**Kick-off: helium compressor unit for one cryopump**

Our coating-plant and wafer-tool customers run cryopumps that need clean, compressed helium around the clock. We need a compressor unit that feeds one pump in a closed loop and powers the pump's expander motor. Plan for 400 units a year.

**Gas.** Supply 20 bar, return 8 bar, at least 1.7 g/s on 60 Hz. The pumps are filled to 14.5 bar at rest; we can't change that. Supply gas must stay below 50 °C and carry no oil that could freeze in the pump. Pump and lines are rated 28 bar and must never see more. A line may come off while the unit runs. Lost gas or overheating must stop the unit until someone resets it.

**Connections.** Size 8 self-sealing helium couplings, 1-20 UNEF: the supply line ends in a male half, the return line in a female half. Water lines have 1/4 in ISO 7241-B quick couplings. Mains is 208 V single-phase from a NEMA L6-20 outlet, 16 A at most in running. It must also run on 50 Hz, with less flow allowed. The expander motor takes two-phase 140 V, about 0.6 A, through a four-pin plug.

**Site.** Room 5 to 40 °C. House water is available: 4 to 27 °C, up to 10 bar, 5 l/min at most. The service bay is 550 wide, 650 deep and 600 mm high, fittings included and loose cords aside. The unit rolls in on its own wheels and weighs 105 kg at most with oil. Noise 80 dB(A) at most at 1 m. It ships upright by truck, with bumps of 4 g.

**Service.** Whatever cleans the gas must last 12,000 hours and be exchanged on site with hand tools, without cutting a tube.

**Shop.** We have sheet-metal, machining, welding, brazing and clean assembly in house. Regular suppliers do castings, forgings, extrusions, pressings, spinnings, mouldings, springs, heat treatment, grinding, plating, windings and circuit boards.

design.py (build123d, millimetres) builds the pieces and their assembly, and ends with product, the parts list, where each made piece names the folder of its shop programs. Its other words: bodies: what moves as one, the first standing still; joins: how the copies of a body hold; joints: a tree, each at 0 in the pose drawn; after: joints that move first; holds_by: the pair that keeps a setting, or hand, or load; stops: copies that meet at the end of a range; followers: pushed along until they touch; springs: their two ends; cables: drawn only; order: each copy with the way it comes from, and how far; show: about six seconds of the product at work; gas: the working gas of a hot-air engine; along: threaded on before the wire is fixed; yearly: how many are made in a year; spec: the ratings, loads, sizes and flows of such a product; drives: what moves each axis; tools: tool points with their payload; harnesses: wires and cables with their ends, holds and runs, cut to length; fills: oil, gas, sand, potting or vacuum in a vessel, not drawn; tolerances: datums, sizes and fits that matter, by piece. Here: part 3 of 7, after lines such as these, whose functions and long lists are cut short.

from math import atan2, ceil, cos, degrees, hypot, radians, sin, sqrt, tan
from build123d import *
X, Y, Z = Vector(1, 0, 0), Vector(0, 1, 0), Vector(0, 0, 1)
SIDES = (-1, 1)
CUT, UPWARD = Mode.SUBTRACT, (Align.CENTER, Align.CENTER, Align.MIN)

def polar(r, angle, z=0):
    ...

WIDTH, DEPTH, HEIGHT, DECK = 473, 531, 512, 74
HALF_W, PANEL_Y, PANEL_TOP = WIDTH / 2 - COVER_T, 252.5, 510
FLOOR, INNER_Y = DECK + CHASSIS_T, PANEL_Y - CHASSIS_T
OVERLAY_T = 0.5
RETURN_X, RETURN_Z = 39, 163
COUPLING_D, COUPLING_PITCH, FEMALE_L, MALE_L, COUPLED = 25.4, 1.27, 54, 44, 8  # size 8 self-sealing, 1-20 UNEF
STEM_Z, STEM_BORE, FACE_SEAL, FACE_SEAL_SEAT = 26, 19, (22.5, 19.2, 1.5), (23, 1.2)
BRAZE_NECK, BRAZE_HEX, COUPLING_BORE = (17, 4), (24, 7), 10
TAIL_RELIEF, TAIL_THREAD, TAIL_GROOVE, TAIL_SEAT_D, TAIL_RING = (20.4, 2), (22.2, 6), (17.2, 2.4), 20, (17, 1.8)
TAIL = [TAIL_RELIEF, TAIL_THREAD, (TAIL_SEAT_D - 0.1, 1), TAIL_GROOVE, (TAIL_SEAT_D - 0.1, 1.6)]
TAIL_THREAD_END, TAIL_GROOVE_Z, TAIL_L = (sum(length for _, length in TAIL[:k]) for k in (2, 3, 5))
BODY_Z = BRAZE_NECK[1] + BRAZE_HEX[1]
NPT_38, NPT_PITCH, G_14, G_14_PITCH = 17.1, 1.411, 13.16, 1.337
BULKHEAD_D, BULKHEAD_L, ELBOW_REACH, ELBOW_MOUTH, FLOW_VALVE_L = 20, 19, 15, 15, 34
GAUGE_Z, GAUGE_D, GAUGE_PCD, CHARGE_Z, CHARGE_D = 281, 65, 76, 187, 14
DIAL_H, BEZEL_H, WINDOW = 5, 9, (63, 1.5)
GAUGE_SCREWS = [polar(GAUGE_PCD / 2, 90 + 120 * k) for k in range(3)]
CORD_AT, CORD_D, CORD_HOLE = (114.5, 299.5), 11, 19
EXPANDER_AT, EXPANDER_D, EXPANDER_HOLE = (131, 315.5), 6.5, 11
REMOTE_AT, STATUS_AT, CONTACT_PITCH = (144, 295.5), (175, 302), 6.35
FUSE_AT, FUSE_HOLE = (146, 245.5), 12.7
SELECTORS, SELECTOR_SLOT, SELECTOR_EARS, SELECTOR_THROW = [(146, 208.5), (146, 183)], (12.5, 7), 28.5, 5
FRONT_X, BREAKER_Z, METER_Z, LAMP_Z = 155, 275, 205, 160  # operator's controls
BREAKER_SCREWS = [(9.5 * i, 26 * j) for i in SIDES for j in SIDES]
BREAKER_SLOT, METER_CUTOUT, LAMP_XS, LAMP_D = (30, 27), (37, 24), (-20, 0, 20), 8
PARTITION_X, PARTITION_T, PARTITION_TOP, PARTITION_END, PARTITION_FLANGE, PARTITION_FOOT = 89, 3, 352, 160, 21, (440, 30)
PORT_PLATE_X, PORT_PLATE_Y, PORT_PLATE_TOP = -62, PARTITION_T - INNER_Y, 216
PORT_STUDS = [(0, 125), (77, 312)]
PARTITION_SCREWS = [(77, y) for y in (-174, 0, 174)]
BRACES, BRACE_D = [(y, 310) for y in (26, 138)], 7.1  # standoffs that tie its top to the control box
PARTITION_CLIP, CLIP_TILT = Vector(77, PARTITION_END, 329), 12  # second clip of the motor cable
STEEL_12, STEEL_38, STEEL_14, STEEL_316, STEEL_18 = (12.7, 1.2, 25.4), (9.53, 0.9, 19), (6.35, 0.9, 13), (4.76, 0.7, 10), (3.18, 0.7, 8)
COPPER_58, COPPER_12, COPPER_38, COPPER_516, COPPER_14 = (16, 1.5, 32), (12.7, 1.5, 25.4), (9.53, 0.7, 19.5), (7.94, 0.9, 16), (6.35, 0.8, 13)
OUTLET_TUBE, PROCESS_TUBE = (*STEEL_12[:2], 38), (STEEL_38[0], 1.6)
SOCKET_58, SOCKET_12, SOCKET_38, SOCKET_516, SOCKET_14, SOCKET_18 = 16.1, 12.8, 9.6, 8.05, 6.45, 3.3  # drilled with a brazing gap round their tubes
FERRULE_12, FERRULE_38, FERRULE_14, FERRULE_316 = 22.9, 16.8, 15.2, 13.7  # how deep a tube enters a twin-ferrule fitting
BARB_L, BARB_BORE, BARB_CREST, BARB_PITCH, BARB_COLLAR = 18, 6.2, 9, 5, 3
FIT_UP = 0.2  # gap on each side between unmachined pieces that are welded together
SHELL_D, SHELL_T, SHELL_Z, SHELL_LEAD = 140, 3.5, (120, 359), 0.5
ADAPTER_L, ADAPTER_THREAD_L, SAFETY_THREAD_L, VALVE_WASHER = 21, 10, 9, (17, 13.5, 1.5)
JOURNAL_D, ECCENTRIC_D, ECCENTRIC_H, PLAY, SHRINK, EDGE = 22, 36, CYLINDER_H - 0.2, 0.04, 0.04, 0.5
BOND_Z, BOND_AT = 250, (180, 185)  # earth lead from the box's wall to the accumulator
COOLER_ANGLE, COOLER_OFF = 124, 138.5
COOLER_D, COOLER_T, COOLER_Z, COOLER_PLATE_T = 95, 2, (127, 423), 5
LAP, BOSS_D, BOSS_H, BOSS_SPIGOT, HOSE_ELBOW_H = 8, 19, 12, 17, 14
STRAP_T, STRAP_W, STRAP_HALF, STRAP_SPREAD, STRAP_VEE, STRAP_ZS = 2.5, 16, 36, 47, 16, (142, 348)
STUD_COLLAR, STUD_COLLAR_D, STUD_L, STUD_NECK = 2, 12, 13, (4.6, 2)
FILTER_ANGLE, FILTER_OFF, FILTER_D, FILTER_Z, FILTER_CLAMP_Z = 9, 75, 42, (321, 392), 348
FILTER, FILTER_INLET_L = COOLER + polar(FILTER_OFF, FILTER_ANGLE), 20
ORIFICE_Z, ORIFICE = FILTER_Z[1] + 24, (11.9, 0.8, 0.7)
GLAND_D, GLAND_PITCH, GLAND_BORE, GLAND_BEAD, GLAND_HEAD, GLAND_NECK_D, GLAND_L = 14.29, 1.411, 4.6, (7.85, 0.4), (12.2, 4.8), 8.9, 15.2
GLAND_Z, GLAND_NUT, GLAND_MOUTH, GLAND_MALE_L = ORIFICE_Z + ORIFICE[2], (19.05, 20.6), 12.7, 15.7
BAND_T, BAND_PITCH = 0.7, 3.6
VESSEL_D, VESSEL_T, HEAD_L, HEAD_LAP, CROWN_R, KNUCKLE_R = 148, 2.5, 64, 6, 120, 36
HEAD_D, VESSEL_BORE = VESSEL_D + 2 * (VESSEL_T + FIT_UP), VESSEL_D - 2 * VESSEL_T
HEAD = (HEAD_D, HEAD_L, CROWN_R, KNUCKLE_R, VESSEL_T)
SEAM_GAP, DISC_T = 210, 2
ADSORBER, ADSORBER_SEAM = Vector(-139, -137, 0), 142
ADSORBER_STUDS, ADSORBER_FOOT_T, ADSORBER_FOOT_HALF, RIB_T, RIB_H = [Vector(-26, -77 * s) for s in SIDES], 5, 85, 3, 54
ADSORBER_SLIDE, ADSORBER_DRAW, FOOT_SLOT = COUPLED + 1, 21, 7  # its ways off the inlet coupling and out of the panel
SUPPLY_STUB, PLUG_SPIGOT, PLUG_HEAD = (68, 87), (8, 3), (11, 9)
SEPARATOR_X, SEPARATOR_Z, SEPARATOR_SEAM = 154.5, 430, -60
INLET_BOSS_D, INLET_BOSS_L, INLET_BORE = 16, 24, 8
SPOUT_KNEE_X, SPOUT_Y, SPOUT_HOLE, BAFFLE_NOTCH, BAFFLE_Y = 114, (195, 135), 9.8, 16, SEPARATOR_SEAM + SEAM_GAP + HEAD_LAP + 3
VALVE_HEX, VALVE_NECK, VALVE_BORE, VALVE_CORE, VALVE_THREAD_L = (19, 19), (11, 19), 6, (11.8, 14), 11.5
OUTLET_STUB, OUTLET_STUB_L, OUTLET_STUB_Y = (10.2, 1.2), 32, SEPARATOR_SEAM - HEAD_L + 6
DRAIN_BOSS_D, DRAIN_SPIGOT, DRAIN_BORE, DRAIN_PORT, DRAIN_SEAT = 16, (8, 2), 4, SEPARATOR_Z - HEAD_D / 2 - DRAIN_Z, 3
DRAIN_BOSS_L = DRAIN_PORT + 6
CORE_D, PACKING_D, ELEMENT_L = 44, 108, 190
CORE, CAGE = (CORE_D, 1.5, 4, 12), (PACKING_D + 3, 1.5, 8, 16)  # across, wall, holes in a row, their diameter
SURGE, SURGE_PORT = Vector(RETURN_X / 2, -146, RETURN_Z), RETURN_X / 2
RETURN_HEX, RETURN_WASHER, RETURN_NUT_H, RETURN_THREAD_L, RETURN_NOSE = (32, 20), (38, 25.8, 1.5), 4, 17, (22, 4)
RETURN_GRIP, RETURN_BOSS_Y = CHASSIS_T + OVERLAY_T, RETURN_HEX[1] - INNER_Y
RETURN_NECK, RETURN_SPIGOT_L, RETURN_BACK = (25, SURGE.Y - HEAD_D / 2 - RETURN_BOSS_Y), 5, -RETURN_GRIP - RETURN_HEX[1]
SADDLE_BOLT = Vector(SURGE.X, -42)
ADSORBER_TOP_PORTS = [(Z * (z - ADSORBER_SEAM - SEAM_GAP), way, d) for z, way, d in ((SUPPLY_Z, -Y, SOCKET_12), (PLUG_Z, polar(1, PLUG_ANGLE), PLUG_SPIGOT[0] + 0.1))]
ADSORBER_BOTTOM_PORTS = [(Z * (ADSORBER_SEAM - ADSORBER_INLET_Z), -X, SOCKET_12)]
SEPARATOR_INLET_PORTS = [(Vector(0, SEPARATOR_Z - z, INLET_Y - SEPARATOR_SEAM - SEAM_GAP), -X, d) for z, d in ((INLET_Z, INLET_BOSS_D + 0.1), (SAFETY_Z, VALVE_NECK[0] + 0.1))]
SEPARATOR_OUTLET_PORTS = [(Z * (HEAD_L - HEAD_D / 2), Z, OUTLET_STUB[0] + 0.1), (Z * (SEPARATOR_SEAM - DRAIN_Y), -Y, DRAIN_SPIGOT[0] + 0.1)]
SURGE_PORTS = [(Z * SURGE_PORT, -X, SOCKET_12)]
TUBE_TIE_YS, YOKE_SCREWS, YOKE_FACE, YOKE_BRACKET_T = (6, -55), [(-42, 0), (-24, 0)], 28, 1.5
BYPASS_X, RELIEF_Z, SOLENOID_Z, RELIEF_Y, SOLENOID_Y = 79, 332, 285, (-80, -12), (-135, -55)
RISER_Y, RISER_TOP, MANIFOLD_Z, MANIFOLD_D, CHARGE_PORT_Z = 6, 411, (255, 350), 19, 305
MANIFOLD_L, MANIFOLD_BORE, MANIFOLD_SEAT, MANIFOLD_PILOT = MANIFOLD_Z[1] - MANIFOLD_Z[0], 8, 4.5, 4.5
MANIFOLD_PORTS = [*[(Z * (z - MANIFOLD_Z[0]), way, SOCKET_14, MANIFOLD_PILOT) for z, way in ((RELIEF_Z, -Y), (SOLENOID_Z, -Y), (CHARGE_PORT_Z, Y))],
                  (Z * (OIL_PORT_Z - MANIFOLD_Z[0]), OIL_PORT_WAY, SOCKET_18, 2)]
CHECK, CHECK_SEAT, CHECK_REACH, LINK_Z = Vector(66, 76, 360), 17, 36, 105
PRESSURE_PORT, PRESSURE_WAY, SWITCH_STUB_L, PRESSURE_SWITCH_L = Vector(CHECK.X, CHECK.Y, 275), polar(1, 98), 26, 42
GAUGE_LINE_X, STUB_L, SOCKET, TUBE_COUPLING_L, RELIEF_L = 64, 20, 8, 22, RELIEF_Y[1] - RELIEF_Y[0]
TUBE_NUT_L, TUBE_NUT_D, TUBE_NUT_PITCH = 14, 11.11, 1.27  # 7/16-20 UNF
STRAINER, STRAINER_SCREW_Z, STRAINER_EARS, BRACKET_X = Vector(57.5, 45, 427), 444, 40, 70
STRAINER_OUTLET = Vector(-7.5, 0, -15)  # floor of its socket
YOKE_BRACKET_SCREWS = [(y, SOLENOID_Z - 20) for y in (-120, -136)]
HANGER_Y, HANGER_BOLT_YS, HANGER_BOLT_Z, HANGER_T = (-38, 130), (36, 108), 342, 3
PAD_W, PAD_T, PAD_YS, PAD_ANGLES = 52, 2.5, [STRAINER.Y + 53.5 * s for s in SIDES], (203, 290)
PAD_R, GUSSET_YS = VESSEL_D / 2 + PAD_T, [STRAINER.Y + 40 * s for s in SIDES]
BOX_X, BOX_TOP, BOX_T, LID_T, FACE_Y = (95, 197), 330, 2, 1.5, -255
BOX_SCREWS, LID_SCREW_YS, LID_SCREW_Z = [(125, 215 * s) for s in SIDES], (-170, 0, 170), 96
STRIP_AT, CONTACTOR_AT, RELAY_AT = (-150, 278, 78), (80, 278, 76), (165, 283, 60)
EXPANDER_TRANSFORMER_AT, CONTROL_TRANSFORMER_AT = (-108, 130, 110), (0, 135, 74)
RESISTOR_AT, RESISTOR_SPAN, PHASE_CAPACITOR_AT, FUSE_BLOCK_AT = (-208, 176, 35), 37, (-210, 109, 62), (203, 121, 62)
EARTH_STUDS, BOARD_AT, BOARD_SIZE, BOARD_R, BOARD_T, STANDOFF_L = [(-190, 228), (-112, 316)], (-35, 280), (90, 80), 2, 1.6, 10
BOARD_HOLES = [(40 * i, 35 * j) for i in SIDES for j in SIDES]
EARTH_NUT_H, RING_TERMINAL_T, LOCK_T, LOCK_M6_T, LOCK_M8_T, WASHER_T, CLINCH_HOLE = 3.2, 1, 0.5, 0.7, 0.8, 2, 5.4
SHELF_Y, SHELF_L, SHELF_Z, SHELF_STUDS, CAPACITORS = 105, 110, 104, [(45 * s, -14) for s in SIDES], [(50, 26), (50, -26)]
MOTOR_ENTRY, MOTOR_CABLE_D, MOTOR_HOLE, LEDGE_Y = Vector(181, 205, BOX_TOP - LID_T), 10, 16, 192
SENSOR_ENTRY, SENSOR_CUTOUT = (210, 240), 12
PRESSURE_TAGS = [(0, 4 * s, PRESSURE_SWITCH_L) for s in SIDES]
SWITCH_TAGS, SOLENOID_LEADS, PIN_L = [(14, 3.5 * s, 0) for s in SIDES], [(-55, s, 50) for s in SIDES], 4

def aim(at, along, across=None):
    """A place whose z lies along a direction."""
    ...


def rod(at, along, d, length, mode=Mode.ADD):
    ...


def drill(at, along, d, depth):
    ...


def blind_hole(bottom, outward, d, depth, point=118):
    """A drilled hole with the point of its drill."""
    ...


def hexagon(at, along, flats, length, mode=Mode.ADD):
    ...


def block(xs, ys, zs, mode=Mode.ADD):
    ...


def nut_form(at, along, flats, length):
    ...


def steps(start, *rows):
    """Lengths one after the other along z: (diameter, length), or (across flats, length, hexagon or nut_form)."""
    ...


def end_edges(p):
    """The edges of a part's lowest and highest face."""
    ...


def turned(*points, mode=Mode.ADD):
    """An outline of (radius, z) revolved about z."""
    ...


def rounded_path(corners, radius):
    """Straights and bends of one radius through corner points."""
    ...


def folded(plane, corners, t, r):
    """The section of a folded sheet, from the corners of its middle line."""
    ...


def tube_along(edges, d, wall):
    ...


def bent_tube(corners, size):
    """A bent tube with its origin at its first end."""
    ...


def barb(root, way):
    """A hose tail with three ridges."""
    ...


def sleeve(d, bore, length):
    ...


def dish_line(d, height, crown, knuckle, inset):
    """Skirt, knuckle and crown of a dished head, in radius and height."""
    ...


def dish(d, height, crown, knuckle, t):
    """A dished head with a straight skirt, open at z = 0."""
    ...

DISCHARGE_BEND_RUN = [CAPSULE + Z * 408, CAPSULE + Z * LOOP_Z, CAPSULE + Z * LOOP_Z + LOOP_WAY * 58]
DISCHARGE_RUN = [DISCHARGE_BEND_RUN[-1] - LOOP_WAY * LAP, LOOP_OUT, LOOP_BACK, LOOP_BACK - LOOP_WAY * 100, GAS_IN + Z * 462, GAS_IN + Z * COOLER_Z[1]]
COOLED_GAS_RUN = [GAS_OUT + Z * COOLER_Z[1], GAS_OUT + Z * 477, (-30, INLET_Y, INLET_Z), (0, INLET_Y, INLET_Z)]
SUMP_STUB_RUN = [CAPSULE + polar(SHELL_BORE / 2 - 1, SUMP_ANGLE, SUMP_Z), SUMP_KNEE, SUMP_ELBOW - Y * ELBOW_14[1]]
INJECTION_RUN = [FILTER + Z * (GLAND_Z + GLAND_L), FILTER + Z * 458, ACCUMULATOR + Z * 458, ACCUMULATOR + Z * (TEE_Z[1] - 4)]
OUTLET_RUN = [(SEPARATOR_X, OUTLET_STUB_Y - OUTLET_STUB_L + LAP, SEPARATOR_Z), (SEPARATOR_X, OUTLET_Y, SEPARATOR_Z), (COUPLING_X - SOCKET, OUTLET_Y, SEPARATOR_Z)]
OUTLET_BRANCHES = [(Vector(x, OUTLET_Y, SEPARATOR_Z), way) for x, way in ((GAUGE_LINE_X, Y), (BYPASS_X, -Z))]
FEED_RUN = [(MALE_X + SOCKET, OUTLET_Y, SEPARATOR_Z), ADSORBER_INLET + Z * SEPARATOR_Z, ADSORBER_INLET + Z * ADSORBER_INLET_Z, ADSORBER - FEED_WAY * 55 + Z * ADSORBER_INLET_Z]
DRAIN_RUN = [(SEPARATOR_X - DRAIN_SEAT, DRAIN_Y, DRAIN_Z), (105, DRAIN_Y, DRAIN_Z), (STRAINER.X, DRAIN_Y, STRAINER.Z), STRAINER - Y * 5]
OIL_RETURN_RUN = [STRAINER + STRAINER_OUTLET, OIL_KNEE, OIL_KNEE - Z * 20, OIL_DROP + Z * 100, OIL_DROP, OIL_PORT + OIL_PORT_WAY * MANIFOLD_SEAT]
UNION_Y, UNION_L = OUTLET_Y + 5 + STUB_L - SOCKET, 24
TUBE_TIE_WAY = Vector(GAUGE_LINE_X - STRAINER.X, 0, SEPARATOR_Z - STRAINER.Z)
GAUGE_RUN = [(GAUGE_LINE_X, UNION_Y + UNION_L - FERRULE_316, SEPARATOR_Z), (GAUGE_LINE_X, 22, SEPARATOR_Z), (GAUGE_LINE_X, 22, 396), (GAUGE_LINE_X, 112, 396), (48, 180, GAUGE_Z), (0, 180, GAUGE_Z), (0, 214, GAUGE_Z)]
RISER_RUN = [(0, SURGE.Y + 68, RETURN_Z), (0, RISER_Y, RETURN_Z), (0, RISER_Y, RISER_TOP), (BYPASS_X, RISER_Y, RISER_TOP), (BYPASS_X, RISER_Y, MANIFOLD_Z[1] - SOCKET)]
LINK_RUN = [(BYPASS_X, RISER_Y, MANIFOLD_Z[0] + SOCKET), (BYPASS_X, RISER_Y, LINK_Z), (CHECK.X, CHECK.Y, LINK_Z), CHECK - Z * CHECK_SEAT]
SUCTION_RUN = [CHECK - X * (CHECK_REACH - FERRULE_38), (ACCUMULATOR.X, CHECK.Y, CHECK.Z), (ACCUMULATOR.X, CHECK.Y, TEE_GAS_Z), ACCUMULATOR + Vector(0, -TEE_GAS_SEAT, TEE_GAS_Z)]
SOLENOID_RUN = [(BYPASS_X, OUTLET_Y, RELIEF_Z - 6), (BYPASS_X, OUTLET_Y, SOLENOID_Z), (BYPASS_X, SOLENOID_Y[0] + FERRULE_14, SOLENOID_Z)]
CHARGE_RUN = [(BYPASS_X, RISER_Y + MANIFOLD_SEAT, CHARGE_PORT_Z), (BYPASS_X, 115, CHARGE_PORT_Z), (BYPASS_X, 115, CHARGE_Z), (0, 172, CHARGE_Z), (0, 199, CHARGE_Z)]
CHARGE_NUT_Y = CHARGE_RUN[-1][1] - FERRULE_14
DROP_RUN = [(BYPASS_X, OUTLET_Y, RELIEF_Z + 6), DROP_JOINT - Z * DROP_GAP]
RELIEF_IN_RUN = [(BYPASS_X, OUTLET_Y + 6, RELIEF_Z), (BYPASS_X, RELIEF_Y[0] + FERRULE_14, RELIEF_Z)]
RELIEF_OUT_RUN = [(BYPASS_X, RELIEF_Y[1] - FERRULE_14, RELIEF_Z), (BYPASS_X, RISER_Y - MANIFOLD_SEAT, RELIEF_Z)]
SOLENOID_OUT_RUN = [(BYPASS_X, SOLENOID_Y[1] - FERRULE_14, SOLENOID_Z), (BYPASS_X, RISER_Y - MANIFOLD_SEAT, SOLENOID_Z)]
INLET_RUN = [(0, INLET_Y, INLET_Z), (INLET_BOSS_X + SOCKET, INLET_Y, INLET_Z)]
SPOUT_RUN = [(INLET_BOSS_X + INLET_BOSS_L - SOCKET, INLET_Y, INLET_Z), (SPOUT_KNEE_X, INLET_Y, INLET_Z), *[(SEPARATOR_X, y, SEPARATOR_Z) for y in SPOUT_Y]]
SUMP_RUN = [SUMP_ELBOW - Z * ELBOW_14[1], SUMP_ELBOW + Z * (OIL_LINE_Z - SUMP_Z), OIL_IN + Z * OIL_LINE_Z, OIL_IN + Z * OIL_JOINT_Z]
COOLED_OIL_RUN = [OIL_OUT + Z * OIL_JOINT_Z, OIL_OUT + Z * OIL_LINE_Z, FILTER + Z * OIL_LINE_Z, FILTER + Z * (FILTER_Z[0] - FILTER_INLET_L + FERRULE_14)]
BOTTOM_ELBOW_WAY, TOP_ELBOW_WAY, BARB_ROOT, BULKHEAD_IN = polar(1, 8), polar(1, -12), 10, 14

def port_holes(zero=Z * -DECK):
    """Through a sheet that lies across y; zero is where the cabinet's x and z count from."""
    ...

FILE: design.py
def make_cooler_strap():
    """Its origin lies on the capsule's axis, with x toward the cooler, which lies in its vee."""
    root, ear = COOLER_OFF - (COOLER_D + STRAP_T) / 2 / cos(radians(STRAP_VEE)), SHELL_D / 2 + STUD_COLLAR + STRAP_T / 2
    knee = (ear - STRAP_HALF * sin(radians(STRAP_SPREAD))) / cos(radians(STRAP_SPREAD))
    tip = polar(ear, STRAP_SPREAD) + polar(12, STRAP_SPREAD + 90)
    half = [(tip.X, tip.Y), (knee, STRAP_HALF), (root + STRAP_HALF * tan(radians(STRAP_VEE)), STRAP_HALF)]
    with BuildPart() as p:
        extrude(folded(Plane.XY, [*half, (root, 0), *[(x, -y) for x, y in reversed(half)]], STRAP_T, STRAP_T), STRAP_W / 2, both=True)
        for s in SIDES:  # open slots slide onto the two splayed studs
            with BuildSketch(Plane(polar(ear, s * STRAP_SPREAD), x_dir=polar(1, s * (STRAP_SPREAD + 90)), z_dir=polar(1, s * STRAP_SPREAD))):
                SlotCenterPoint((8, 0), (0, 0), 6.6)
            extrude(amount=STRAP_T, both=True, mode=CUT)
    return p.part


def make_strap_stud():
    with BuildPart() as p:
        steps(0, (STUD_COLLAR_D, STUD_COLLAR), STUD_NECK, (6, STUD_L - STUD_COLLAR - STUD_NECK[1]))
        chamfer(p.edges().sort_by(Axis.Z)[-1], 0.7)
    return p.part


def make_filter_pad():
    with BuildPart() as p:
        with BuildSketch():
            with Locations((COOLER_D / 2 + 3, 0)):
                Rectangle(12, 16)
            Circle(COOLER_D / 2, mode=CUT)
            with Locations((FILTER_OFF, 0)):
                Circle(FILTER_D / 2 + BAND_T, mode=CUT)
        extrude(amount=COOLER_PLATE_T / 2, both=True)
    return p.part


def sealing_bead(root, tip):
    r = GLAND_BEAD[0] / 2
    turned((r - 0.6, root), (r + 0.6, root), (r + 0.2, tip), (r - 0.2, tip))


def make_oil_filter():
    r, high, tip, (nose_d, nose_l), bead = FILTER_D / 2, FILTER_Z[1] - FILTER_Z[0], ORIFICE_Z - FILTER_Z[0], GLAND_HEAD, GLAND_BEAD[1]
    with BuildPart() as p:
        turned((0, 0), (r - 4, 0), (r, 4), (r, high - 4), (r - 4, high), (0, high))
        steps(-FILTER_INLET_L, (14, 12, nut_form), (11, 3), (14, FILTER_INLET_L - 15, nut_form))
        steps(high, (16, tip - GLAND_MALE_L - high, nut_form), (GLAND_D, GLAND_MALE_L - nose_l), (nose_d, nose_l - bead))
        sealing_bead(tip - bead, tip)
        Hole(GLAND_BORE / 2)
        drill(Z * 4, Z, FILTER_D - 3, high - 8)
        drill(Z * -FILTER_INLET_L, Z, COPPER_14[0], FERRULE_14)
    return p.part


def make_oil_orifice():
    return sleeve(*ORIFICE)


def make_orifice_gland():
    (head_d, shoulder), bead, neck = GLAND_HEAD, GLAND_BEAD[1], 5
    with BuildPart() as p:
        steps(bead, (head_d, shoulder - bead), (GLAND_NECK_D, neck), (STEEL_14[0], GLAND_L - shoulder - neck))
        sealing_bead(bead, 0)
        Hole(GLAND_BORE / 2)
    return p.part


def make_orifice_nut():
    with BuildPart() as p:
        steps(-GLAND_MOUTH, (*GLAND_NUT, nut_form))
        Hole(GLAND_NECK_D / 2 + 0.1)
        drill(Z * GLAND_HEAD[1], -Z, GLAND_D, GLAND_NUT[1])
    return p.part


def make_hose_elbow():
    corner = Z * HOSE_ELBOW_H
    knee = tube_along(rounded_path([Z * 4, corner, corner + X * BARB_ROOT], 8), 14.5, 3.5)
    with BuildPart() as p:
        steps(-9, (G_14, 9), (16, 4, nut_form))
        Hole(4)
        add(knee)
        barb(corner + X * BARB_ROOT, X)
    return p.part


def make_thermal_switch():
    with BuildPart() as p:
        steps(-5, (COPPER_38[0] + 1.2, 10))
        block((-8, 0), (-4.2, 4.2), (-5, 5), CUT)
        rod(X * 4, X, 13, 10)
        Hole(COPPER_38[0] / 2)
        tags(SWITCH_TAGS, 4.8, X, Z)
    return p.part


# Adsorber, separator and surge vessel


def make_vessel_shell():
    return sleeve(VESSEL_D, VESSEL_BORE, SEAM_GAP + 2 * HEAD_LAP)


def vessel_head(ports):
    with BuildPart() as p:
        dish(*HEAD)
        for at, way, d in ports:
            drill(at, way, d, HEAD_D)
    return p.part


def make_adsorber_top_head():
    return vessel_head(ADSORBER_TOP_PORTS)


def make_adsorber_bottom_head():
    return vessel_head(ADSORBER_BOTTOM_PORTS)


def make_adsorber_foot():
    half = ADSORBER_FOOT_HALF
    with BuildPart() as p:
        with BuildSketch() as plan:
            Polygon((-36, -half), (16, -half), (66, -30), (66, 30), (16, half), (-36, half), align=None)
            fillet(plan.vertices(), 4)
            sunk = FLOOR + ADSORBER_FOOT_T - (ADSORBER_SEAM - HEAD_L)
            Circle(sqrt(CROWN_R**2 - (CROWN_R - sunk) ** 2), mode=CUT)
            with Locations(*[at + X * ADSORBER_SLIDE for at in ADSORBER_STUDS]):  # the studs guide it into panel and coupling by these slots
                for leg in (X * -ADSORBER_SLIDE, Y * -ADSORBER_DRAW):
                    SlotCenterPoint(leg / 2, leg, FOOT_SLOT, mode=CUT)
        extrude(amount=ADSORBER_FOOT_T)
    return p.part


def make_adsorber_rib():
    """Its origin lies on the vessel's axis and on the foot. It reaches from the foot's edge up to the head's skirt."""
    edge, root, seam = ADSORBER_FOOT_HALF, 45, ADSORBER_SEAM - FLOOR - ADSORBER_FOOT_T
    with BuildSketch() as head:
        with BuildLine():
            add(dish_line(*HEAD[:4], 0))
            Polyline((HEAD_D / 2, 0), (0, 0), (0, HEAD_L))
        make_face()
        mirror(about=Plane.XZ.offset(-seam / 2), mode=Mode.REPLACE)
    with BuildPart() as p:
        with BuildSketch():
            Polygon((root, 0), (edge, 0), (HEAD_D / 2 + RIB_T, RIB_H), (root, RIB_H), align=None)
            add(head.sketch, mode=CUT)
        extrude(amount=RIB_T, dir=Z)
    return p.part


def make_adsorber_screen():
    with BuildPart() as p:
        with BuildSketch():
            Circle(VESSEL_BORE / 2 - FIT_UP)
            for ring in range(1, 5):
                with PolarLocations(15 * ring, 6 * ring):
                    Circle(3, mode=CUT)
        extrude(amount=DISC_T)
    return p.part


def make_bed(d, high):  # a felt pad, or the room that the charcoal fills
    with BuildPart() as p:
        steps(0, (d, high))
    return p.part


def make_bakeout_plug():
    with BuildPart() as p:
        steps(-PLUG_SPIGOT[1], PLUG_SPIGOT, (*PLUG_HEAD, hexagon))
        chamfer(p.edges().sort_by(Axis.Z)[0], EDGE)
    return p.part


def make_supply_stub():
    return sleeve(STEEL_12[0], STEEL_12[0] - 2 * STEEL_12[1], SUPPLY_STUB[1] - SUPPLY_STUB[0])


def make_separator_inlet_head():
    """As fitted, its z lies along +y and its y points down."""
    return vessel_head(SEPARATOR_INLET_PORTS)


def make_separator_outlet_head():
    return vessel_head(SEPARATOR_OUTLET_PORTS)


def make_separator_baffle():
    """Welded into the inlet head and round the spout. Outside the element, one notch vents the head and one drains it."""
    with BuildPart() as p:
        with BuildSketch():
            Circle(VESSEL_D / 2)
            Circle(SPOUT_HOLE / 2, mode=CUT)
            with PolarLocations(VESSEL_D / 2, 2, 90):
                Circle(BAFFLE_NOTCH / 2, mode=CUT)
        extrude(amount=DISC_T)
    return p.part


def make_separator_spout():
    """Leads gas and oil through the baffle into the core, so that no oil stands in the inlet head."""
    return bent_tube(SPOUT_RUN, STEEL_38)


def perforations(d, holes):
    """The place and outward way of each hole, in six rows."""
    angles = [360 * (k + 0.5) / holes for k in range(holes)]
    return [(polar(d / 2, a, ELEMENT_L * (row + 0.5) / 6), polar(1, a)) for row in range(6) for a in angles]


def perforated_tube(d, wall, holes, hole_d):
    with BuildPart() as p:
        add(sleeve(d, d - 2 * wall, ELEMENT_L))
        with Locations(*[aim(*place) for place in perforations(d, holes)]):
            Cylinder(hole_d / 2, 10, mode=CUT)
    return p.part


def make_separator_core():
    return perforated_tube(*CORE)


def make_separator_cage():
    return perforated_tube(*CAGE)


def make_separator_packing():
    """As packed: the end disc presses it a tenth shorter, so that no gas passes its ends."""
    return sleeve(PACKING_D, CORE_D, ELEMENT_L)


def make_separator_end_disc():
    with BuildPart() as p:
        steps(0, (PACKING_D + 8, DISC_T))
    return p.part


def make_inlet_boss():
    with BuildPart() as p:
        steps(0, (INLET_BOSS_D, INLET_BOSS_L))
        chamfer(end_edges(p), EDGE)
        sockets(INLET_BOSS_L, SOCKET_38, INLET_BORE)
    return p.part


def make_valve_boss():
    """Welded into the separator's head; the safety valve screws into its hexagon."""
    with BuildPart() as p:
        steps(0, (*VALVE_HEX, hexagon), VALVE_NECK)
        chamfer(p.edges().sort_by(Axis.Z)[-1], EDGE)
        Hole(VALVE_BORE / 2)
        drill((0, 0, 0), Z, *VALVE_CORE)
        drill((0, 0, 0), Z, G_14, VALVE_THREAD_L)  # G 1/4, ISO 228
    return p.part


def make_drain_boss():
    with BuildPart() as p:
        steps(-DRAIN_SPIGOT[1], DRAIN_SPIGOT, (DRAIN_BOSS_D, DRAIN_BOSS_L))
        chamfer(end_edges(p), EDGE)
        drill(Z * (DRAIN_PORT + DRAIN_BORE / 2), -Z, DRAIN_BORE, DRAIN_BOSS_L)
        drill(Z * DRAIN_PORT, -X, DRAIN_BORE - 0.5, DRAIN_BOSS_D)
        blind_hole((-DRAIN_SEAT, 0, DRAIN_PORT), -X, SOCKET_14, DRAIN_BOSS_D)
    return p.part


HANGER_X = PARTITION_X + PARTITION_T
HANGER_TOP = SEPARATOR_Z - sqrt(PAD_R**2 - (SEPARATOR_X - HANGER_X - HANGER_T) ** 2)


def make_separator_hanger():
    with BuildPart() as p:
        block(HANGER_Y, (-10, HANGER_TOP - HANGER_BOLT_Z), (0, HANGER_T))
        for y in HANGER_BOLT_YS:
            drill((y, 0, 0), Z, 7, HANGER_T)
    return p.part


def make_separator_pad():
    """It spreads the load of hanger and gusset over the shell."""
    with BuildPart() as p:
        with BuildSketch(Plane.XZ):
            with Locations((VESSEL_D / 2, 0)):
                Rectangle(PAD_T, PAD_W, align=Align.MIN)
        revolve(axis=Axis.Z, revolution_arc=PAD_ANGLES[1] - PAD_ANGLES[0])
    return p.part


def make_separator_gusset():
    """Its origin lies on the separator's axis. It reaches from the hanger to beyond that axis."""
    back, foot = HANGER_X + HANGER_T - SEPARATOR_X, HANGER_BOLT_Z - 8 - SEPARATOR_Z
    with BuildPart() as p:
        with BuildSketch():
            Polygon((back, foot), (back + 12, foot), (20, -80), (20, -54), (back, -54), align=None)
            Circle(PAD_R, mode=CUT)
        extrude(amount=HANGER_T)
    return p.part


def make_strainer_bracket():
    t, half = DISC_T, 25
    reach = SEPARATOR_X - sqrt((VESSEL_D / 2) ** 2 - (half - t / 2) ** 2) - BRACKET_X
    with BuildPart() as p:
        extrude(folded(Plane.XZ, [(reach, -half), (t / 2, -half), (t / 2, half)], t, t), 27, both=True)
        for s in SIDES:
            drill((0, s * STRAINER_EARS / 2, STRAINER_SCREW_Z - SEPARATOR_Z), X, 5, t)
    return p.part


def make_oil_strainer():
    """Its cartridge, with filter and orifice, goes in under the screw cap once both tubes are brazed."""
    back, ear = BRACKET_X - STRAINER.X, STRAINER_SCREW_Z - STRAINER.Z
    with BuildPart() as p:
        steps(-20, (25, 44), (21, 2), (24, 5))
        steps(ear - 7, (27, 14))  # the strap that holds it
        block((back, back + 2), (-26, 26), (ear - 7, ear + 7), CUT)
        block((back - 2, back), (-26, 26), (ear - 7, ear + 7))
        hexagon(Z * 31, -Z, 6, 4, CUT)
        drill(Z * -17, Z, 8, 29)
        drill((0, 0, 0), -Y, 4.5, 6)
        drill(Y * -5, -Y, SOCKET_14, 10)
        drill(STRAINER_OUTLET, -X, SOCKET_18, 10)
        drill(STRAINER_OUTLET, X, 1.8, 6)
        for s in SIDES:
            drill((back, s * STRAINER_EARS / 2, ear), -X, 4.5, 2)
    return p.part


def make_surge_head():
    return vessel_head(SURGE_PORTS)


def make_return_boss():
    """Welded into the surge vessel. The return coupling is screwed onto it cold, and eased back to the nearest flat of the port plate."""
    with BuildPart() as p:
        steps(-RETURN_NECK[1] - RETURN_SPIGOT_L, (STEEL_12[0], RETURN_SPIGOT_L), RETURN_NECK, *TAIL)
        chamfer(end_edges(p), EDGE)
        Hole(COUPLING_BORE / 2)
    return p.part


def make_surge_saddle():
    t, half, bolt = DISC_T, 16.5, SADDLE_BOLT.Y - SURGE.Y
    with BuildPart() as p:
        extrude(folded(Plane.XZ, [(-half, 22), (-half, t / 2), (half, t / 2), (half, 22)], t, t), 46, both=True)
        block((-9, 9), (0, bolt + 10), (0, t))
        drill((-20, 0, RETURN_Z - FLOOR), X, HEAD_D, 40)
        with BuildSketch():
            with Locations((0, bolt)):
                SlotOverall(11, 7, 90)
        extrude(amount=t, mode=CUT)
    return p.part


# Pipework


def make_discharge_bend():
    return bent_tube(DISCHARGE_BEND_RUN, COPPER_12)


def make_discharge_tube():
    return bent_tube(DISCHARGE_RUN, COPPER_38)


def make_cooled_gas_tube():
    return bent_tube(COOLED_GAS_RUN, COPPER_38)


def make_sump_stub():
    return bent_tube(SUMP_STUB_RUN, COPPER_14)


def make_sump_tube():
    return bent_tube(SUMP_RUN, COPPER_14)


def make_cooled_oil_tube():
    return bent_tube(COOLED_OIL_RUN, COPPER_14)


def make_injection_tube():
    return bent_tube(INJECTION_RUN, STEEL_14)


def make_separator_inlet_tube():
    return bent_tube(INLET_RUN, STEEL_38)


def make_outlet_stub():
    return sleeve(OUTLET_STUB[0], OUTLET_STUB[0] - 2 * OUTLET_STUB[1], OUTLET_STUB_L)


def make_separator_outlet_tube():
    with BuildPart() as p:
        add(bent_tube(OUTLET_RUN, OUTLET_TUBE))
        for at, way in OUTLET_BRANCHES:
            drill(at - OUTLET_RUN[0], way, SOCKET_14, 10)
    return p.part


def make_adsorber_feed_tube():
    return bent_tube(FEED_RUN, STEEL_12)


def make_drain_tube():
    return bent_tube(DRAIN_RUN, STEEL_14)


def make_oil_return_tube():
    """Both its ends are fixed to the frame, so that the capsule's sway does not bend it."""
    return bent_tube(OIL_RETURN_RUN, STEEL_18)


def make_gauge_tube():
    return bent_tube(GAUGE_RUN, STEEL_316)


def make_return_riser():
    return bent_tube(RISER_RUN, STEEL_12)


def make_return_link():
    with BuildPart() as p:
        add(bent_tube(LINK_RUN, STEEL_12))
        drill(PRESSURE_PORT - LINK_RUN[0], PRESSURE_WAY, SOCKET_14, 10)
    return p.part


def make_suction_tube():
    return bent_tube(SUCTION_RUN, STEEL_38)

def make_charge_tube():
    return bent_tube(CHARGE_RUN, STEEL_14)


def make_bypass_drop_tube():
    return bent_tube(DROP_RUN, STEEL_14)


def make_relief_inlet_tube():
    return bent_tube(RELIEF_IN_RUN, STEEL_14)


def make_relief_outlet_tube():
    return bent_tube(RELIEF_OUT_RUN, STEEL_14)


def make_solenoid_inlet_tube():
    return bent_tube(SOLENOID_RUN, STEEL_14)


def make_solenoid_outlet_tube():
    return bent_tube(SOLENOID_OUT_RUN, STEEL_14)


def make_branch_stub(length=STUB_L):
    return sleeve(STEEL_14[0], STEEL_14[0] - 2 * STEEL_14[1], length)


def make_switch_stub():
    return make_branch_stub(SWITCH_STUB_L)


def make_return_manifold():
    with BuildPart() as p:
        steps(0, (MANIFOLD_D, MANIFOLD_L))
        chamfer(end_edges(p), EDGE)
        sockets(MANIFOLD_L, SOCKET_12, MANIFOLD_BORE)
        for at, way, socket, pilot in MANIFOLD_PORTS:
            drill(at, way, pilot, MANIFOLD_D)
            blind_hole(at + way * MANIFOLD_SEAT, way, socket, MANIFOLD_D)
    return p.part


# Bought valves and fittings, without their seats, springs and filter elements


def sockets(length, d, bore, depth=SOCKET):
    """A bore along z, with a tube socket at each end."""
    drill((0, 0, 0), Z, bore, length)
    drill((0, 0, 0), Z, d, depth)
    drill(Z * length, -Z, d, depth)


def make_coupling_adapter():
    """It is brazed to its tube bare. The O-ring and the valve body go on when it is cold."""
    with BuildPart() as p:
        steps(0, BRAZE_NECK, (*BRAZE_HEX, nut_form), *TAIL)
        Hole(COUPLING_BORE / 2)
        drill((0, 0, 0), Z, SOCKET_12, SOCKET)
    return p.part


def make_coupling_ring():
    with BuildPart() as p:
        Torus(sum(TAIL_RING) / 2, TAIL_RING[1] / 2)
    return p.part


def tail_port(mouth):
    """The thread and the sealing bore in the back of a valve body, with a lead-in for the O-ring."""
    thread_r, seat_r, lead, floor = TAIL_THREAD[0] / 2, TAIL_SEAT_D / 2, mouth + TAIL_THREAD_END + 0.3, mouth + TAIL_L + 0.5
    turned((0, mouth), (thread_r, mouth), (thread_r, lead), (seat_r + 0.4, lead), (seat_r, lead + 0.8), (seat_r, floor), (0, floor), mode=CUT)


def make_female_coupling():
    """Size 8 self-sealing half with its 1-20 union nut."""
    with BuildPart() as p:
        steps(BODY_Z, (25, 5), (26, 9, nut_form), (24, 4), (29, 13), (30, FEMALE_L - 42, nut_form))
        tail_port(BODY_Z)
        Hole(8)
        drill(Z * STEM_Z, Z, STEM_BORE, FEMALE_L)
        drill(Z * FEMALE_L, -Z, COUPLING_D, COUPLED)
    return p.part


def make_coupling_stem():
    """Its ring is pressed into the female half, and its head pushes the male half's poppet open."""
    with BuildPart() as p:
        steps(STEM_Z, (STEM_BORE, 10))
        Hole(8)
        block((-9, 9), (-1, 1), (STEM_Z + 4, STEM_Z + 10))
        steps(STEM_Z + 4, (5, FEMALE_L - COUPLED - STEM_Z - 8), (15, 4))
    return p.part


def make_male_coupling():
    with BuildPart() as p:
        steps(BODY_Z, (25, 6), (27, 7, nut_form), (COUPLING_D, MALE_L - 24))
        tail_port(BODY_Z)
        Hole(9)
        drill(Z * MALE_L, -Z, *FACE_SEAL_SEAT)
    return p.part


def make_coupling_seal():
    return sleeve(*FACE_SEAL)


def make_return_coupling():
    """Size 8 self-sealing male half, 1-20, with the panel's face on z = 0. The port plate holds its hexagon against the line nut's torque."""
    with BuildPart() as p:
        steps(RETURN_BACK, (*RETURN_HEX, hexagon), (COUPLING_D, RETURN_GRIP + RETURN_THREAD_L), RETURN_NOSE)
        tail_port(RETURN_BACK)
        Hole(8)
        block((-9, 9), (-1, 1), (-6, 0))
        steps(-6, (5, 8), (12, 3))
    return p.part


def make_valve_adapter():
    """Steel, which the braze does not soften: the 10 kN that seat the copper washer give 57 MPa in its wall and 120 on its face."""
    with BuildPart() as p:
        steps(0, (13, SOCKET + 1), (19, ADAPTER_L - SOCKET - 1, nut_form))
        Hole(4)
        drill((0, 0, 0), Z, SOCKET_38, SOCKET)
        drill(Z * ADAPTER_L, -Z, G_14, ADAPTER_THREAD_L)
    return p.part


def make_safety_valve():
    """G 1/4, with the mouth of its port on z = 0."""
    with BuildPart() as p:
        steps(-SAFETY_THREAD_L, (G_14, SAFETY_THREAD_L + VALVE_WASHER[2]), (21, 8, nut_form), (19, 27))
        chamfer(p.edges().sort_by(Axis.Z)[-1], 1)
        drill(Z * -SAFETY_THREAD_L, Z, 6, 18)
        drill(Z * 15, X, 6, 10)  # vent above the seat
    return p.part


def make_relief_valve():
    end = (TUBE_NUT_D, TUBE_NUT_L - SOCKET + 3)
    with BuildPart() as p:
        steps(SOCKET, end, (16, 6, nut_form), (15, 20), (16, RELIEF_L - 2 * TUBE_NUT_L - 32, nut_form), end)
        sockets(RELIEF_L, STEEL_14[0], 4.5, FERRULE_14)
    return p.part


def make_relief_nut():
    with BuildPart() as p:
        steps(0, (14, TUBE_NUT_L, nut_form))
        Hole(STEEL_14[0] / 2)
        drill(Z * SOCKET, Z, TUBE_NUT_D, TUBE_NUT_L - SOCKET)
    return p.part


def make_solenoid_valve():
    """The flow runs along z; the coil stands toward -x."""
    length = SOLENOID_Y[1] - SOLENOID_Y[0]
    with BuildPart() as p:
        steps(0, (14, 12, nut_form), (11, 16), (14, length - 28, nut_form))
        block((-11, 9.5), (-11, 11), (29, 67))
        hexagon((-11, 0, 48), -X, 12, 36)
        sockets(length, STEEL_14[0], 4.5, FERRULE_14)
    return p.part


def make_solenoid_coil():
    with BuildPart() as p:
        block((-52, -11), (-15, 15), (YOKE_FACE, 66))
        fillet(p.edges().filter_by(Axis.X), 2)
        hexagon((-11, 0, 48), -X, 12, 36, CUT)
        rod((-52, 0, SOLENOID_LEADS[0][2]), -X, 8, 3)
        for x, y in YOKE_SCREWS:
            drill((x, y, YOKE_FACE), Z, 4, 6)
    return p.part


def make_solenoid_bracket():
    """Drawn in the valve's frame. It reaches from the partition, under the pipe, to the coil's yoke."""
    t, wall = YOKE_BRACKET_T, PARTITION_X - BYPASS_X
    with BuildPart() as p:
        extrude(folded(Plane.XZ.offset(-11), [(-50, YOKE_FACE - t / 2), (wall - t / 2, YOKE_FACE - t / 2), (wall - t / 2, -9)], t, t), 18, Y)
        block((-50, -16), (-10, 11), (YOKE_FACE - t, YOKE_FACE))
        for x, y in YOKE_SCREWS:
            drill((x, y, YOKE_FACE), -Z, 4.5, t)
        for y, z in YOKE_BRACKET_SCREWS:
            drill((wall, SOLENOID_Z - z, y - SOLENOID_Y[0]), -X, 5, t)
    return p.part


def make_tube_tie():
    """Round the drain tube, with the gauge tube toward +x."""
    with BuildSketch() as inside:
        Circle(STEEL_14[0] / 2)
        with Locations((TUBE_TIE_WAY.length, 0)):
            Circle(STEEL_316[0] / 2)
        Polygon(*[(x, s * d / 2) for x, d, s in ((0, STEEL_14[0], -1), (TUBE_TIE_WAY.length, STEEL_316[0], -1), (TUBE_TIE_WAY.length, STEEL_316[0], 1), (0, STEEL_14[0], 1))], align=None)
    with BuildPart() as p:
        with BuildSketch():
            offset(inside.sketch, 1)
        extrude(amount=1.8, both=True)
        block((-7.5, -3.5), (-2.5, 2.5), (-3, 3))
        extrude(inside.sketch, 3, both=True, mode=CUT)
    return p.part


def make_check_valve():
    mouth = -CHECK_SEAT - FERRULE_12
    with BuildPart() as p:
        steps(mouth, (22, 17, nut_form), (19, 34, nut_form))
        rod((0, 0, 0), -X, 14, 20)
        nut_form(X * -CHECK_REACH, X, 20, 17)
        drill(Z * mouth, Z, STEEL_12[0], FERRULE_12)
        drill(Z * mouth, Z, 10, 45)
        drill((0, 0, 0), -X, 8, CHECK_REACH)
        drill(X * -CHECK_REACH, X, STEEL_38[0], FERRULE_38)
    return p.part


def make_pressure_switch():
    with BuildPart() as p:
        steps(0, (14, 12, nut_form), (11, 3), (16, 5, nut_form), (20, 8), (18, PRESSURE_SWITCH_L - 28))
        drill((0, 0, 0), Z, STEEL_14[0], FERRULE_14)
        drill((0, 0, 0), Z, 3, 22)
        tags(PRESSURE_TAGS)
    return p.part


def make_bypass_tee():
    with BuildPart() as p:
        steps(-12, (11, 24))
        rod((0, 0, 0), Y, 10, 12)
        for way in (Z, -Z, Y):
            drill((0, 0, 0), way, 4.5 if way.Z else 4, 12)
            drill(way * 6, way, STEEL_14[0], 6)
    return p.part


def make_gauge_union():
    with BuildPart() as p:
        steps(0, (13, 8, nut_form), (10, 3), (14, UNION_L - 11, nut_form))
        Hole(1.65)
        drill(Z * UNION_L, -Z, STEEL_316[0], FERRULE_316)
        drill((0, 0, 0), Z, STEEL_14[0], SOCKET)
    return p.part


def make_tube_coupling(socket, length=TUBE_COUPLING_L):
    return sleeve(socket + 2.4, socket, length)


def make_pressure_gauge():
    """Its flange lies on z = 0."""
    back = GAUGE_RUN[-1][1] - FERRULE_316 - PANEL_Y
    with BuildPart() as p:
        steps(back, (14, -back - 36, nut_form), (GAUGE_D, 36), (86, 2), (68, BEZEL_H - 2))
        drill(Z * back, Z, STEEL_316[0], FERRULE_316)
        drill(Z * back, Z, 3, 22)
        drill(Z * DIAL_H, Z, 60, BEZEL_H)
        drill(Z * BEZEL_H, -Z, *WINDOW)
        with BuildSketch(Plane.XY.offset(DIAL_H)):  # a tick for each bar, and a long one for every fourth
            for count, length in ((29, 3), (8, 6)):
                with PolarLocations(28 - length / 2, count, -45, 270, endpoint=True):
                    Rectangle(length, 0.6)
        extrude(amount=-0.3, mode=CUT)
        with BuildSketch(Plane.XY.offset(DIAL_H)):
            Polygon((-1.2, -8), (1.2, -8), (0.3, 21), (-0.3, 21), align=None)
            Circle(3)
        extrude(amount=1)
        with Locations(*GAUGE_SCREWS):
            Hole(1.8)
    return p.part


def make_gauge_window():
    with BuildPart() as p:
        steps(BEZEL_H - WINDOW[1], WINDOW)
    return p.part


def make_charge_valve():
    """Its 1/4 flare port, 7/16-20, is capped."""
    back = CHARGE_NUT_Y - PANEL_Y
    with BuildPart() as p:
        steps(back + SOCKET, (TUBE_NUT_D, TUBE_NUT_L - SOCKET + 3), (12, -back - TUBE_NUT_L - 23), (CHARGE_D, 20), (19, 6, nut_form), (11.1, 3), (14, 12, nut_form))
        drill(Z * back, Z, STEEL_14[0], FERRULE_14)
        drill(Z * back, Z, 4.5, -back)
    return p.part


def make_water_bulkhead():
    with BuildPart() as p:
        steps(-BULKHEAD_IN, (BULKHEAD_D, BULKHEAD_IN), (24, BULKHEAD_L, nut_form))
        Hole(BARB_BORE / 2)
        barb(Z * -BULKHEAD_IN, -Z)
        drill(Z * BULKHEAD_L, -Z, NPT_38, 12)
    return p.part


def make_water_elbow():
    """Forged 3/8 NPT street elbow: male toward -z, female toward +x."""
    with BuildPart() as p:
        rod(X * -10, X, 21, 10 + ELBOW_MOUTH)
        fillet(p.edges().filter_by(GeomType.CIRCLE).sort_by(Axis.X)[0], 4)
        steps(-ELBOW_REACH - 9, (NPT_38, ELBOW_REACH + 9))
        drill(Z * 4.5, -Z, 9, 40)
        drill((0, 0, 0), X, 8, ELBOW_MOUTH)
        drill(X * ELBOW_MOUTH, -X, NPT_38, 9)
    return p.part


def make_flow_valve():
    """It keeps the house water under 5 l/min. Its male end goes into the inlet's elbow, and its female end takes the quick coupling."""
    with BuildPart() as p:
        steps(-9, (NPT_38, 12), (22, FLOW_VALVE_L - 3, nut_form))
        Hole(3.5)
        drill(Z * FLOW_VALVE_L, -Z, NPT_38, 12)
    return p.part


def make_water_socket():
    with BuildPart() as p:
        steps(-9, (NPT_38, 12), (20, 12), (21, 14, nut_form), (22, 8), (26, 5), (24.5, 8), (26, 6), (21, 2))
        Hole(3.5)
        drill(Z * 58, -Z, 14.2, 24)
    return p.part


def make_water_nipple():
    with BuildPart() as p:
        steps(-9, (NPT_38, 12), (18, 10, nut_form), (14, 7), (11, 3), (14, 3), (12, 11))
        Hole(3.5)
    return p.part


# Control box


def make_partition():
    """It carries the separator. Both ends are flanged, and the near flange goes on as the port plate."""
    t, bend, (foot_l, kerb), zero = PARTITION_T, 2 * PARTITION_T, PARTITION_FOOT, -Vector(PARTITION_X, 0, FLOOR)
    near, far = PORT_PLATE_Y - t / 2, PARTITION_END - t / 2
    foot = [(-PARTITION_FLANGE, t / 2), (t / 2, t / 2), (t / 2, kerb)]
    web = [(-PARTITION_FLANGE, near), (t / 2, near), (t / 2, far), (-PARTITION_FLANGE, far)]
    plate = [(PORT_PLATE_X - PARTITION_X, near), (t / 2, near), (t / 2, PARTITION_END - 2 * bend)]
    with BuildPart() as p:
        extrude(folded(Plane.XZ, foot, t, t), foot_l / 2, both=True)
        for corners, low, high in ((plate, bend, PORT_PLATE_TOP), (web, kerb + bend, PARTITION_TOP)):
            extrude(folded(Plane.XY.offset(low), corners, t, t), high - FLOOR - low, Z)
        port_holes(zero + Y * near)
        hexagon(zero + (RETURN_X, PORT_PLATE_Y, RETURN_Z), -Y, RETURN_HEX[0] + 0.4, t, CUT)
        for x, z in PORT_STUDS:
            drill(zero + (x, PORT_PLATE_Y, z), -Y, 5, t)
        drill(zero + PARTITION_CLIP, -Y, 6, t)
        for x, y in PARTITION_SCREWS:
            drill((x - PARTITION_X, y, 0), Z, 5, t)
        for y, z in BRACES:
            drill((0, y, z - FLOOR), X, BRACE_D, t)
        for y in HANGER_BOLT_YS:
            drill((0, y, HANGER_BOLT_Z - FLOOR), X, 7, t)
        for y, z in YOKE_BRACKET_SCREWS:
            drill((0, y, z - FLOOR), X, 4, t)
    return p.part


def face_cutouts(more=0):
    """The faceplate's openings, drawn in x and z."""
    for at, d in ((CORD_AT, CORD_HOLE), (EXPANDER_AT, EXPANDER_HOLE), (FUSE_AT, FUSE_HOLE)):
        with Locations(at):
            Circle((d + more) / 2)
    for at, columns, rows in ((REMOTE_AT, 1, 3), (STATUS_AT, 2, 4)):
        with Locations(at):
            Rectangle(columns * CONTACT_PITCH + 2 + more, rows * CONTACT_PITCH + 3 + more)
    with Locations(*SELECTORS):
        Rectangle(*SELECTOR_SLOT)


SELECTOR_STUDS = [(x + s * SELECTOR_EARS / 2, z) for x, z in SELECTORS for s in SIDES]
WALL_UNITS = (RELAY_AT, CONTACTOR_AT, EXPANDER_TRANSFORMER_AT, CONTROL_TRANSFORMER_AT, PHASE_CAPACITOR_AT, FUSE_BLOCK_AT,
              *[(RESISTOR_AT[0], RESISTOR_AT[1] + s * RESISTOR_SPAN / 2, RESISTOR_AT[2]) for s in SIDES])
WALL_STUDS = [*[(y + s * pitch / 2, z) for y, z, pitch in WALL_UNITS for s in SIDES], *[(STRIP_AT[0], STRIP_AT[1] + s * STRIP_AT[2] / 2) for s in SIDES],
              *[(SHELF_Y + y, SHELF_Z + z) for y, z in SHELF_STUDS]]
STANDOFFS = [(BOARD_AT[0] + y, BOARD_AT[1] + z) for y, z in BOARD_HOLES]


def make_control_chassis():
    """Wall, two ends and floor in one blank. It slides in like a drawer; its near end is the faceplate."""
    t, bend, wall, side, top = BOX_T, 2 * BOX_T, BOX_X[0] + BOX_T / 2, BOX_X[1] - LID_T, BOX_TOP - LID_T
    with BuildPart() as p:
        ends = [(side, FACE_Y + t / 2), (wall, FACE_Y + t / 2), (wall, INNER_Y - t / 2), (side, INNER_Y - t / 2)]
        extrude(folded(Plane.XY.offset(FLOOR + bend), ends, t, t), top - FLOOR - bend, Z)
        block((BOX_X[0] + bend, side), (FACE_Y, FACE_Y + t), (DECK + 0.5, FLOOR + bend))
        chamfer(p.edges().filter_by(Axis.Y).group_by(Axis.Z)[-1].group_by(Axis.X)[-1], 2)
        block(BOX_X, (INNER_Y - bend, INNER_Y), (top - bend, top), CUT)
        ledge = [(INNER_Y - t / 2, top - 10), (INNER_Y - t / 2, top - t / 2), (LEDGE_Y, top - t / 2)]
        extrude(folded(Plane.YZ.offset(side - 2), ledge, t, t), 40, -X)
        drill(MOTOR_ENTRY, -Z, MOTOR_HOLE, t)
        floor = [(wall, FLOOR + 10), (wall, FLOOR + t / 2), (side - t / 2, FLOOR + t / 2), (side - t / 2, LID_SCREW_Z + 8)]
        extrude(folded(Plane.XZ, floor, t, t), 200, both=True)
        extrude(folded(Plane.XZ, [*floor[:2], (180, FLOOR + t / 2)], t, t), INNER_Y - bend - 1, both=True)
        with BuildSketch(Plane.XZ.offset(-FACE_Y)):
            face_cutouts()
            with Locations(*SELECTOR_STUDS):
                Circle(1.5)
        extrude(amount=-t, mode=CUT)
        with BuildSketch(Plane.XZ.offset(-INNER_Y)):
            with Locations((FRONT_X, BREAKER_Z)):
                Rectangle(*BREAKER_SLOT)
                with Locations(*BREAKER_SCREWS):
                    Circle(1.7)
            with Locations((FRONT_X, METER_Z)):
                Rectangle(*METER_CUTOUT)
            with Locations(*[(FRONT_X + x, LAMP_Z) for x in LAMP_XS]):
                Circle(LAMP_D / 2)
        extrude(amount=t, mode=CUT)
        with BuildSketch(Plane.YZ.offset(BOX_X[0])):
            with Locations(*WALL_STUDS, *EARTH_STUDS, BOND_AT):
                Circle(2)
            with Locations(*STANDOFFS):
                Circle(2.1)
            with Locations(*BRACES):
                Circle(2.5)
            with Locations(SENSOR_ENTRY):
                Rectangle(SENSOR_CUTOUT, SENSOR_CUTOUT)
        extrude(amount=t, mode=CUT)
        for x, y in BOX_SCREWS:
            drill((x, y, FLOOR), Z, CLINCH_HOLE, t)
        for y in LID_SCREW_YS:
            drill((side, y, LID_SCREW_Z), -X, CLINCH_HOLE, t)
    return p.part


def make_control_lid():
    t = LID_T
    lip, side, top = BOX_X[0] - 1.5, BOX_X[1] - t / 2, BOX_TOP - t / 2
    with BuildPart() as p:
        extrude(folded(Plane.XZ.offset(-FACE_Y), [(lip, top - 9), (lip, top), (side, top), (side, FLOOR + 7.5)], t, t), INNER_Y - FACE_Y, Y)
        for y in LID_SCREW_YS:
            drill((BOX_X[1], y, LID_SCREW_Z), -X, 5, t)
        with BuildSketch(Plane(MOTOR_ENTRY)):  # slides past the motor cable's bushing
            SlotCenterPoint((0, 30), (0, 0), MOTOR_HOLE + 4)
        extrude(amount=t, mode=CUT)
    return p.part


def make_faceplate_overlay():
    with BuildPart() as p:
        block((BOX_X[0] + 4, BOX_X[1] - 2.5), (-OVERLAY_T, 0), (DECK + 3, BOX_TOP - 3))
        with BuildSketch(Plane.XZ):
            face_cutouts(1.4)
        extrude(amount=OVERLAY_T, mode=CUT)
    return p.part


def make_capacitor_shelf():
    t = BOX_T
    with BuildPart() as p:
        extrude(folded(Plane.XZ, [(t / 2, -21), (t / 2, -t / 2), (84, -t / 2)], t, t), SHELF_L / 2, both=True)
        for x, y in CAPACITORS:
            drill((x, y, 0), -Z, 8.5, t)
        for y, z in SHELF_STUDS:
            drill((0, y, z), X, 4.5, t)
    return p.part


def make_control_board():
    with BuildPart() as p:
        with BuildSketch():
            RectangleRounded(*BOARD_SIZE, BOARD_R)
            with Locations(*BOARD_HOLES):
                Circle(1.6, mode=CUT)
        extrude(amount=BOARD_T)
    return p.part
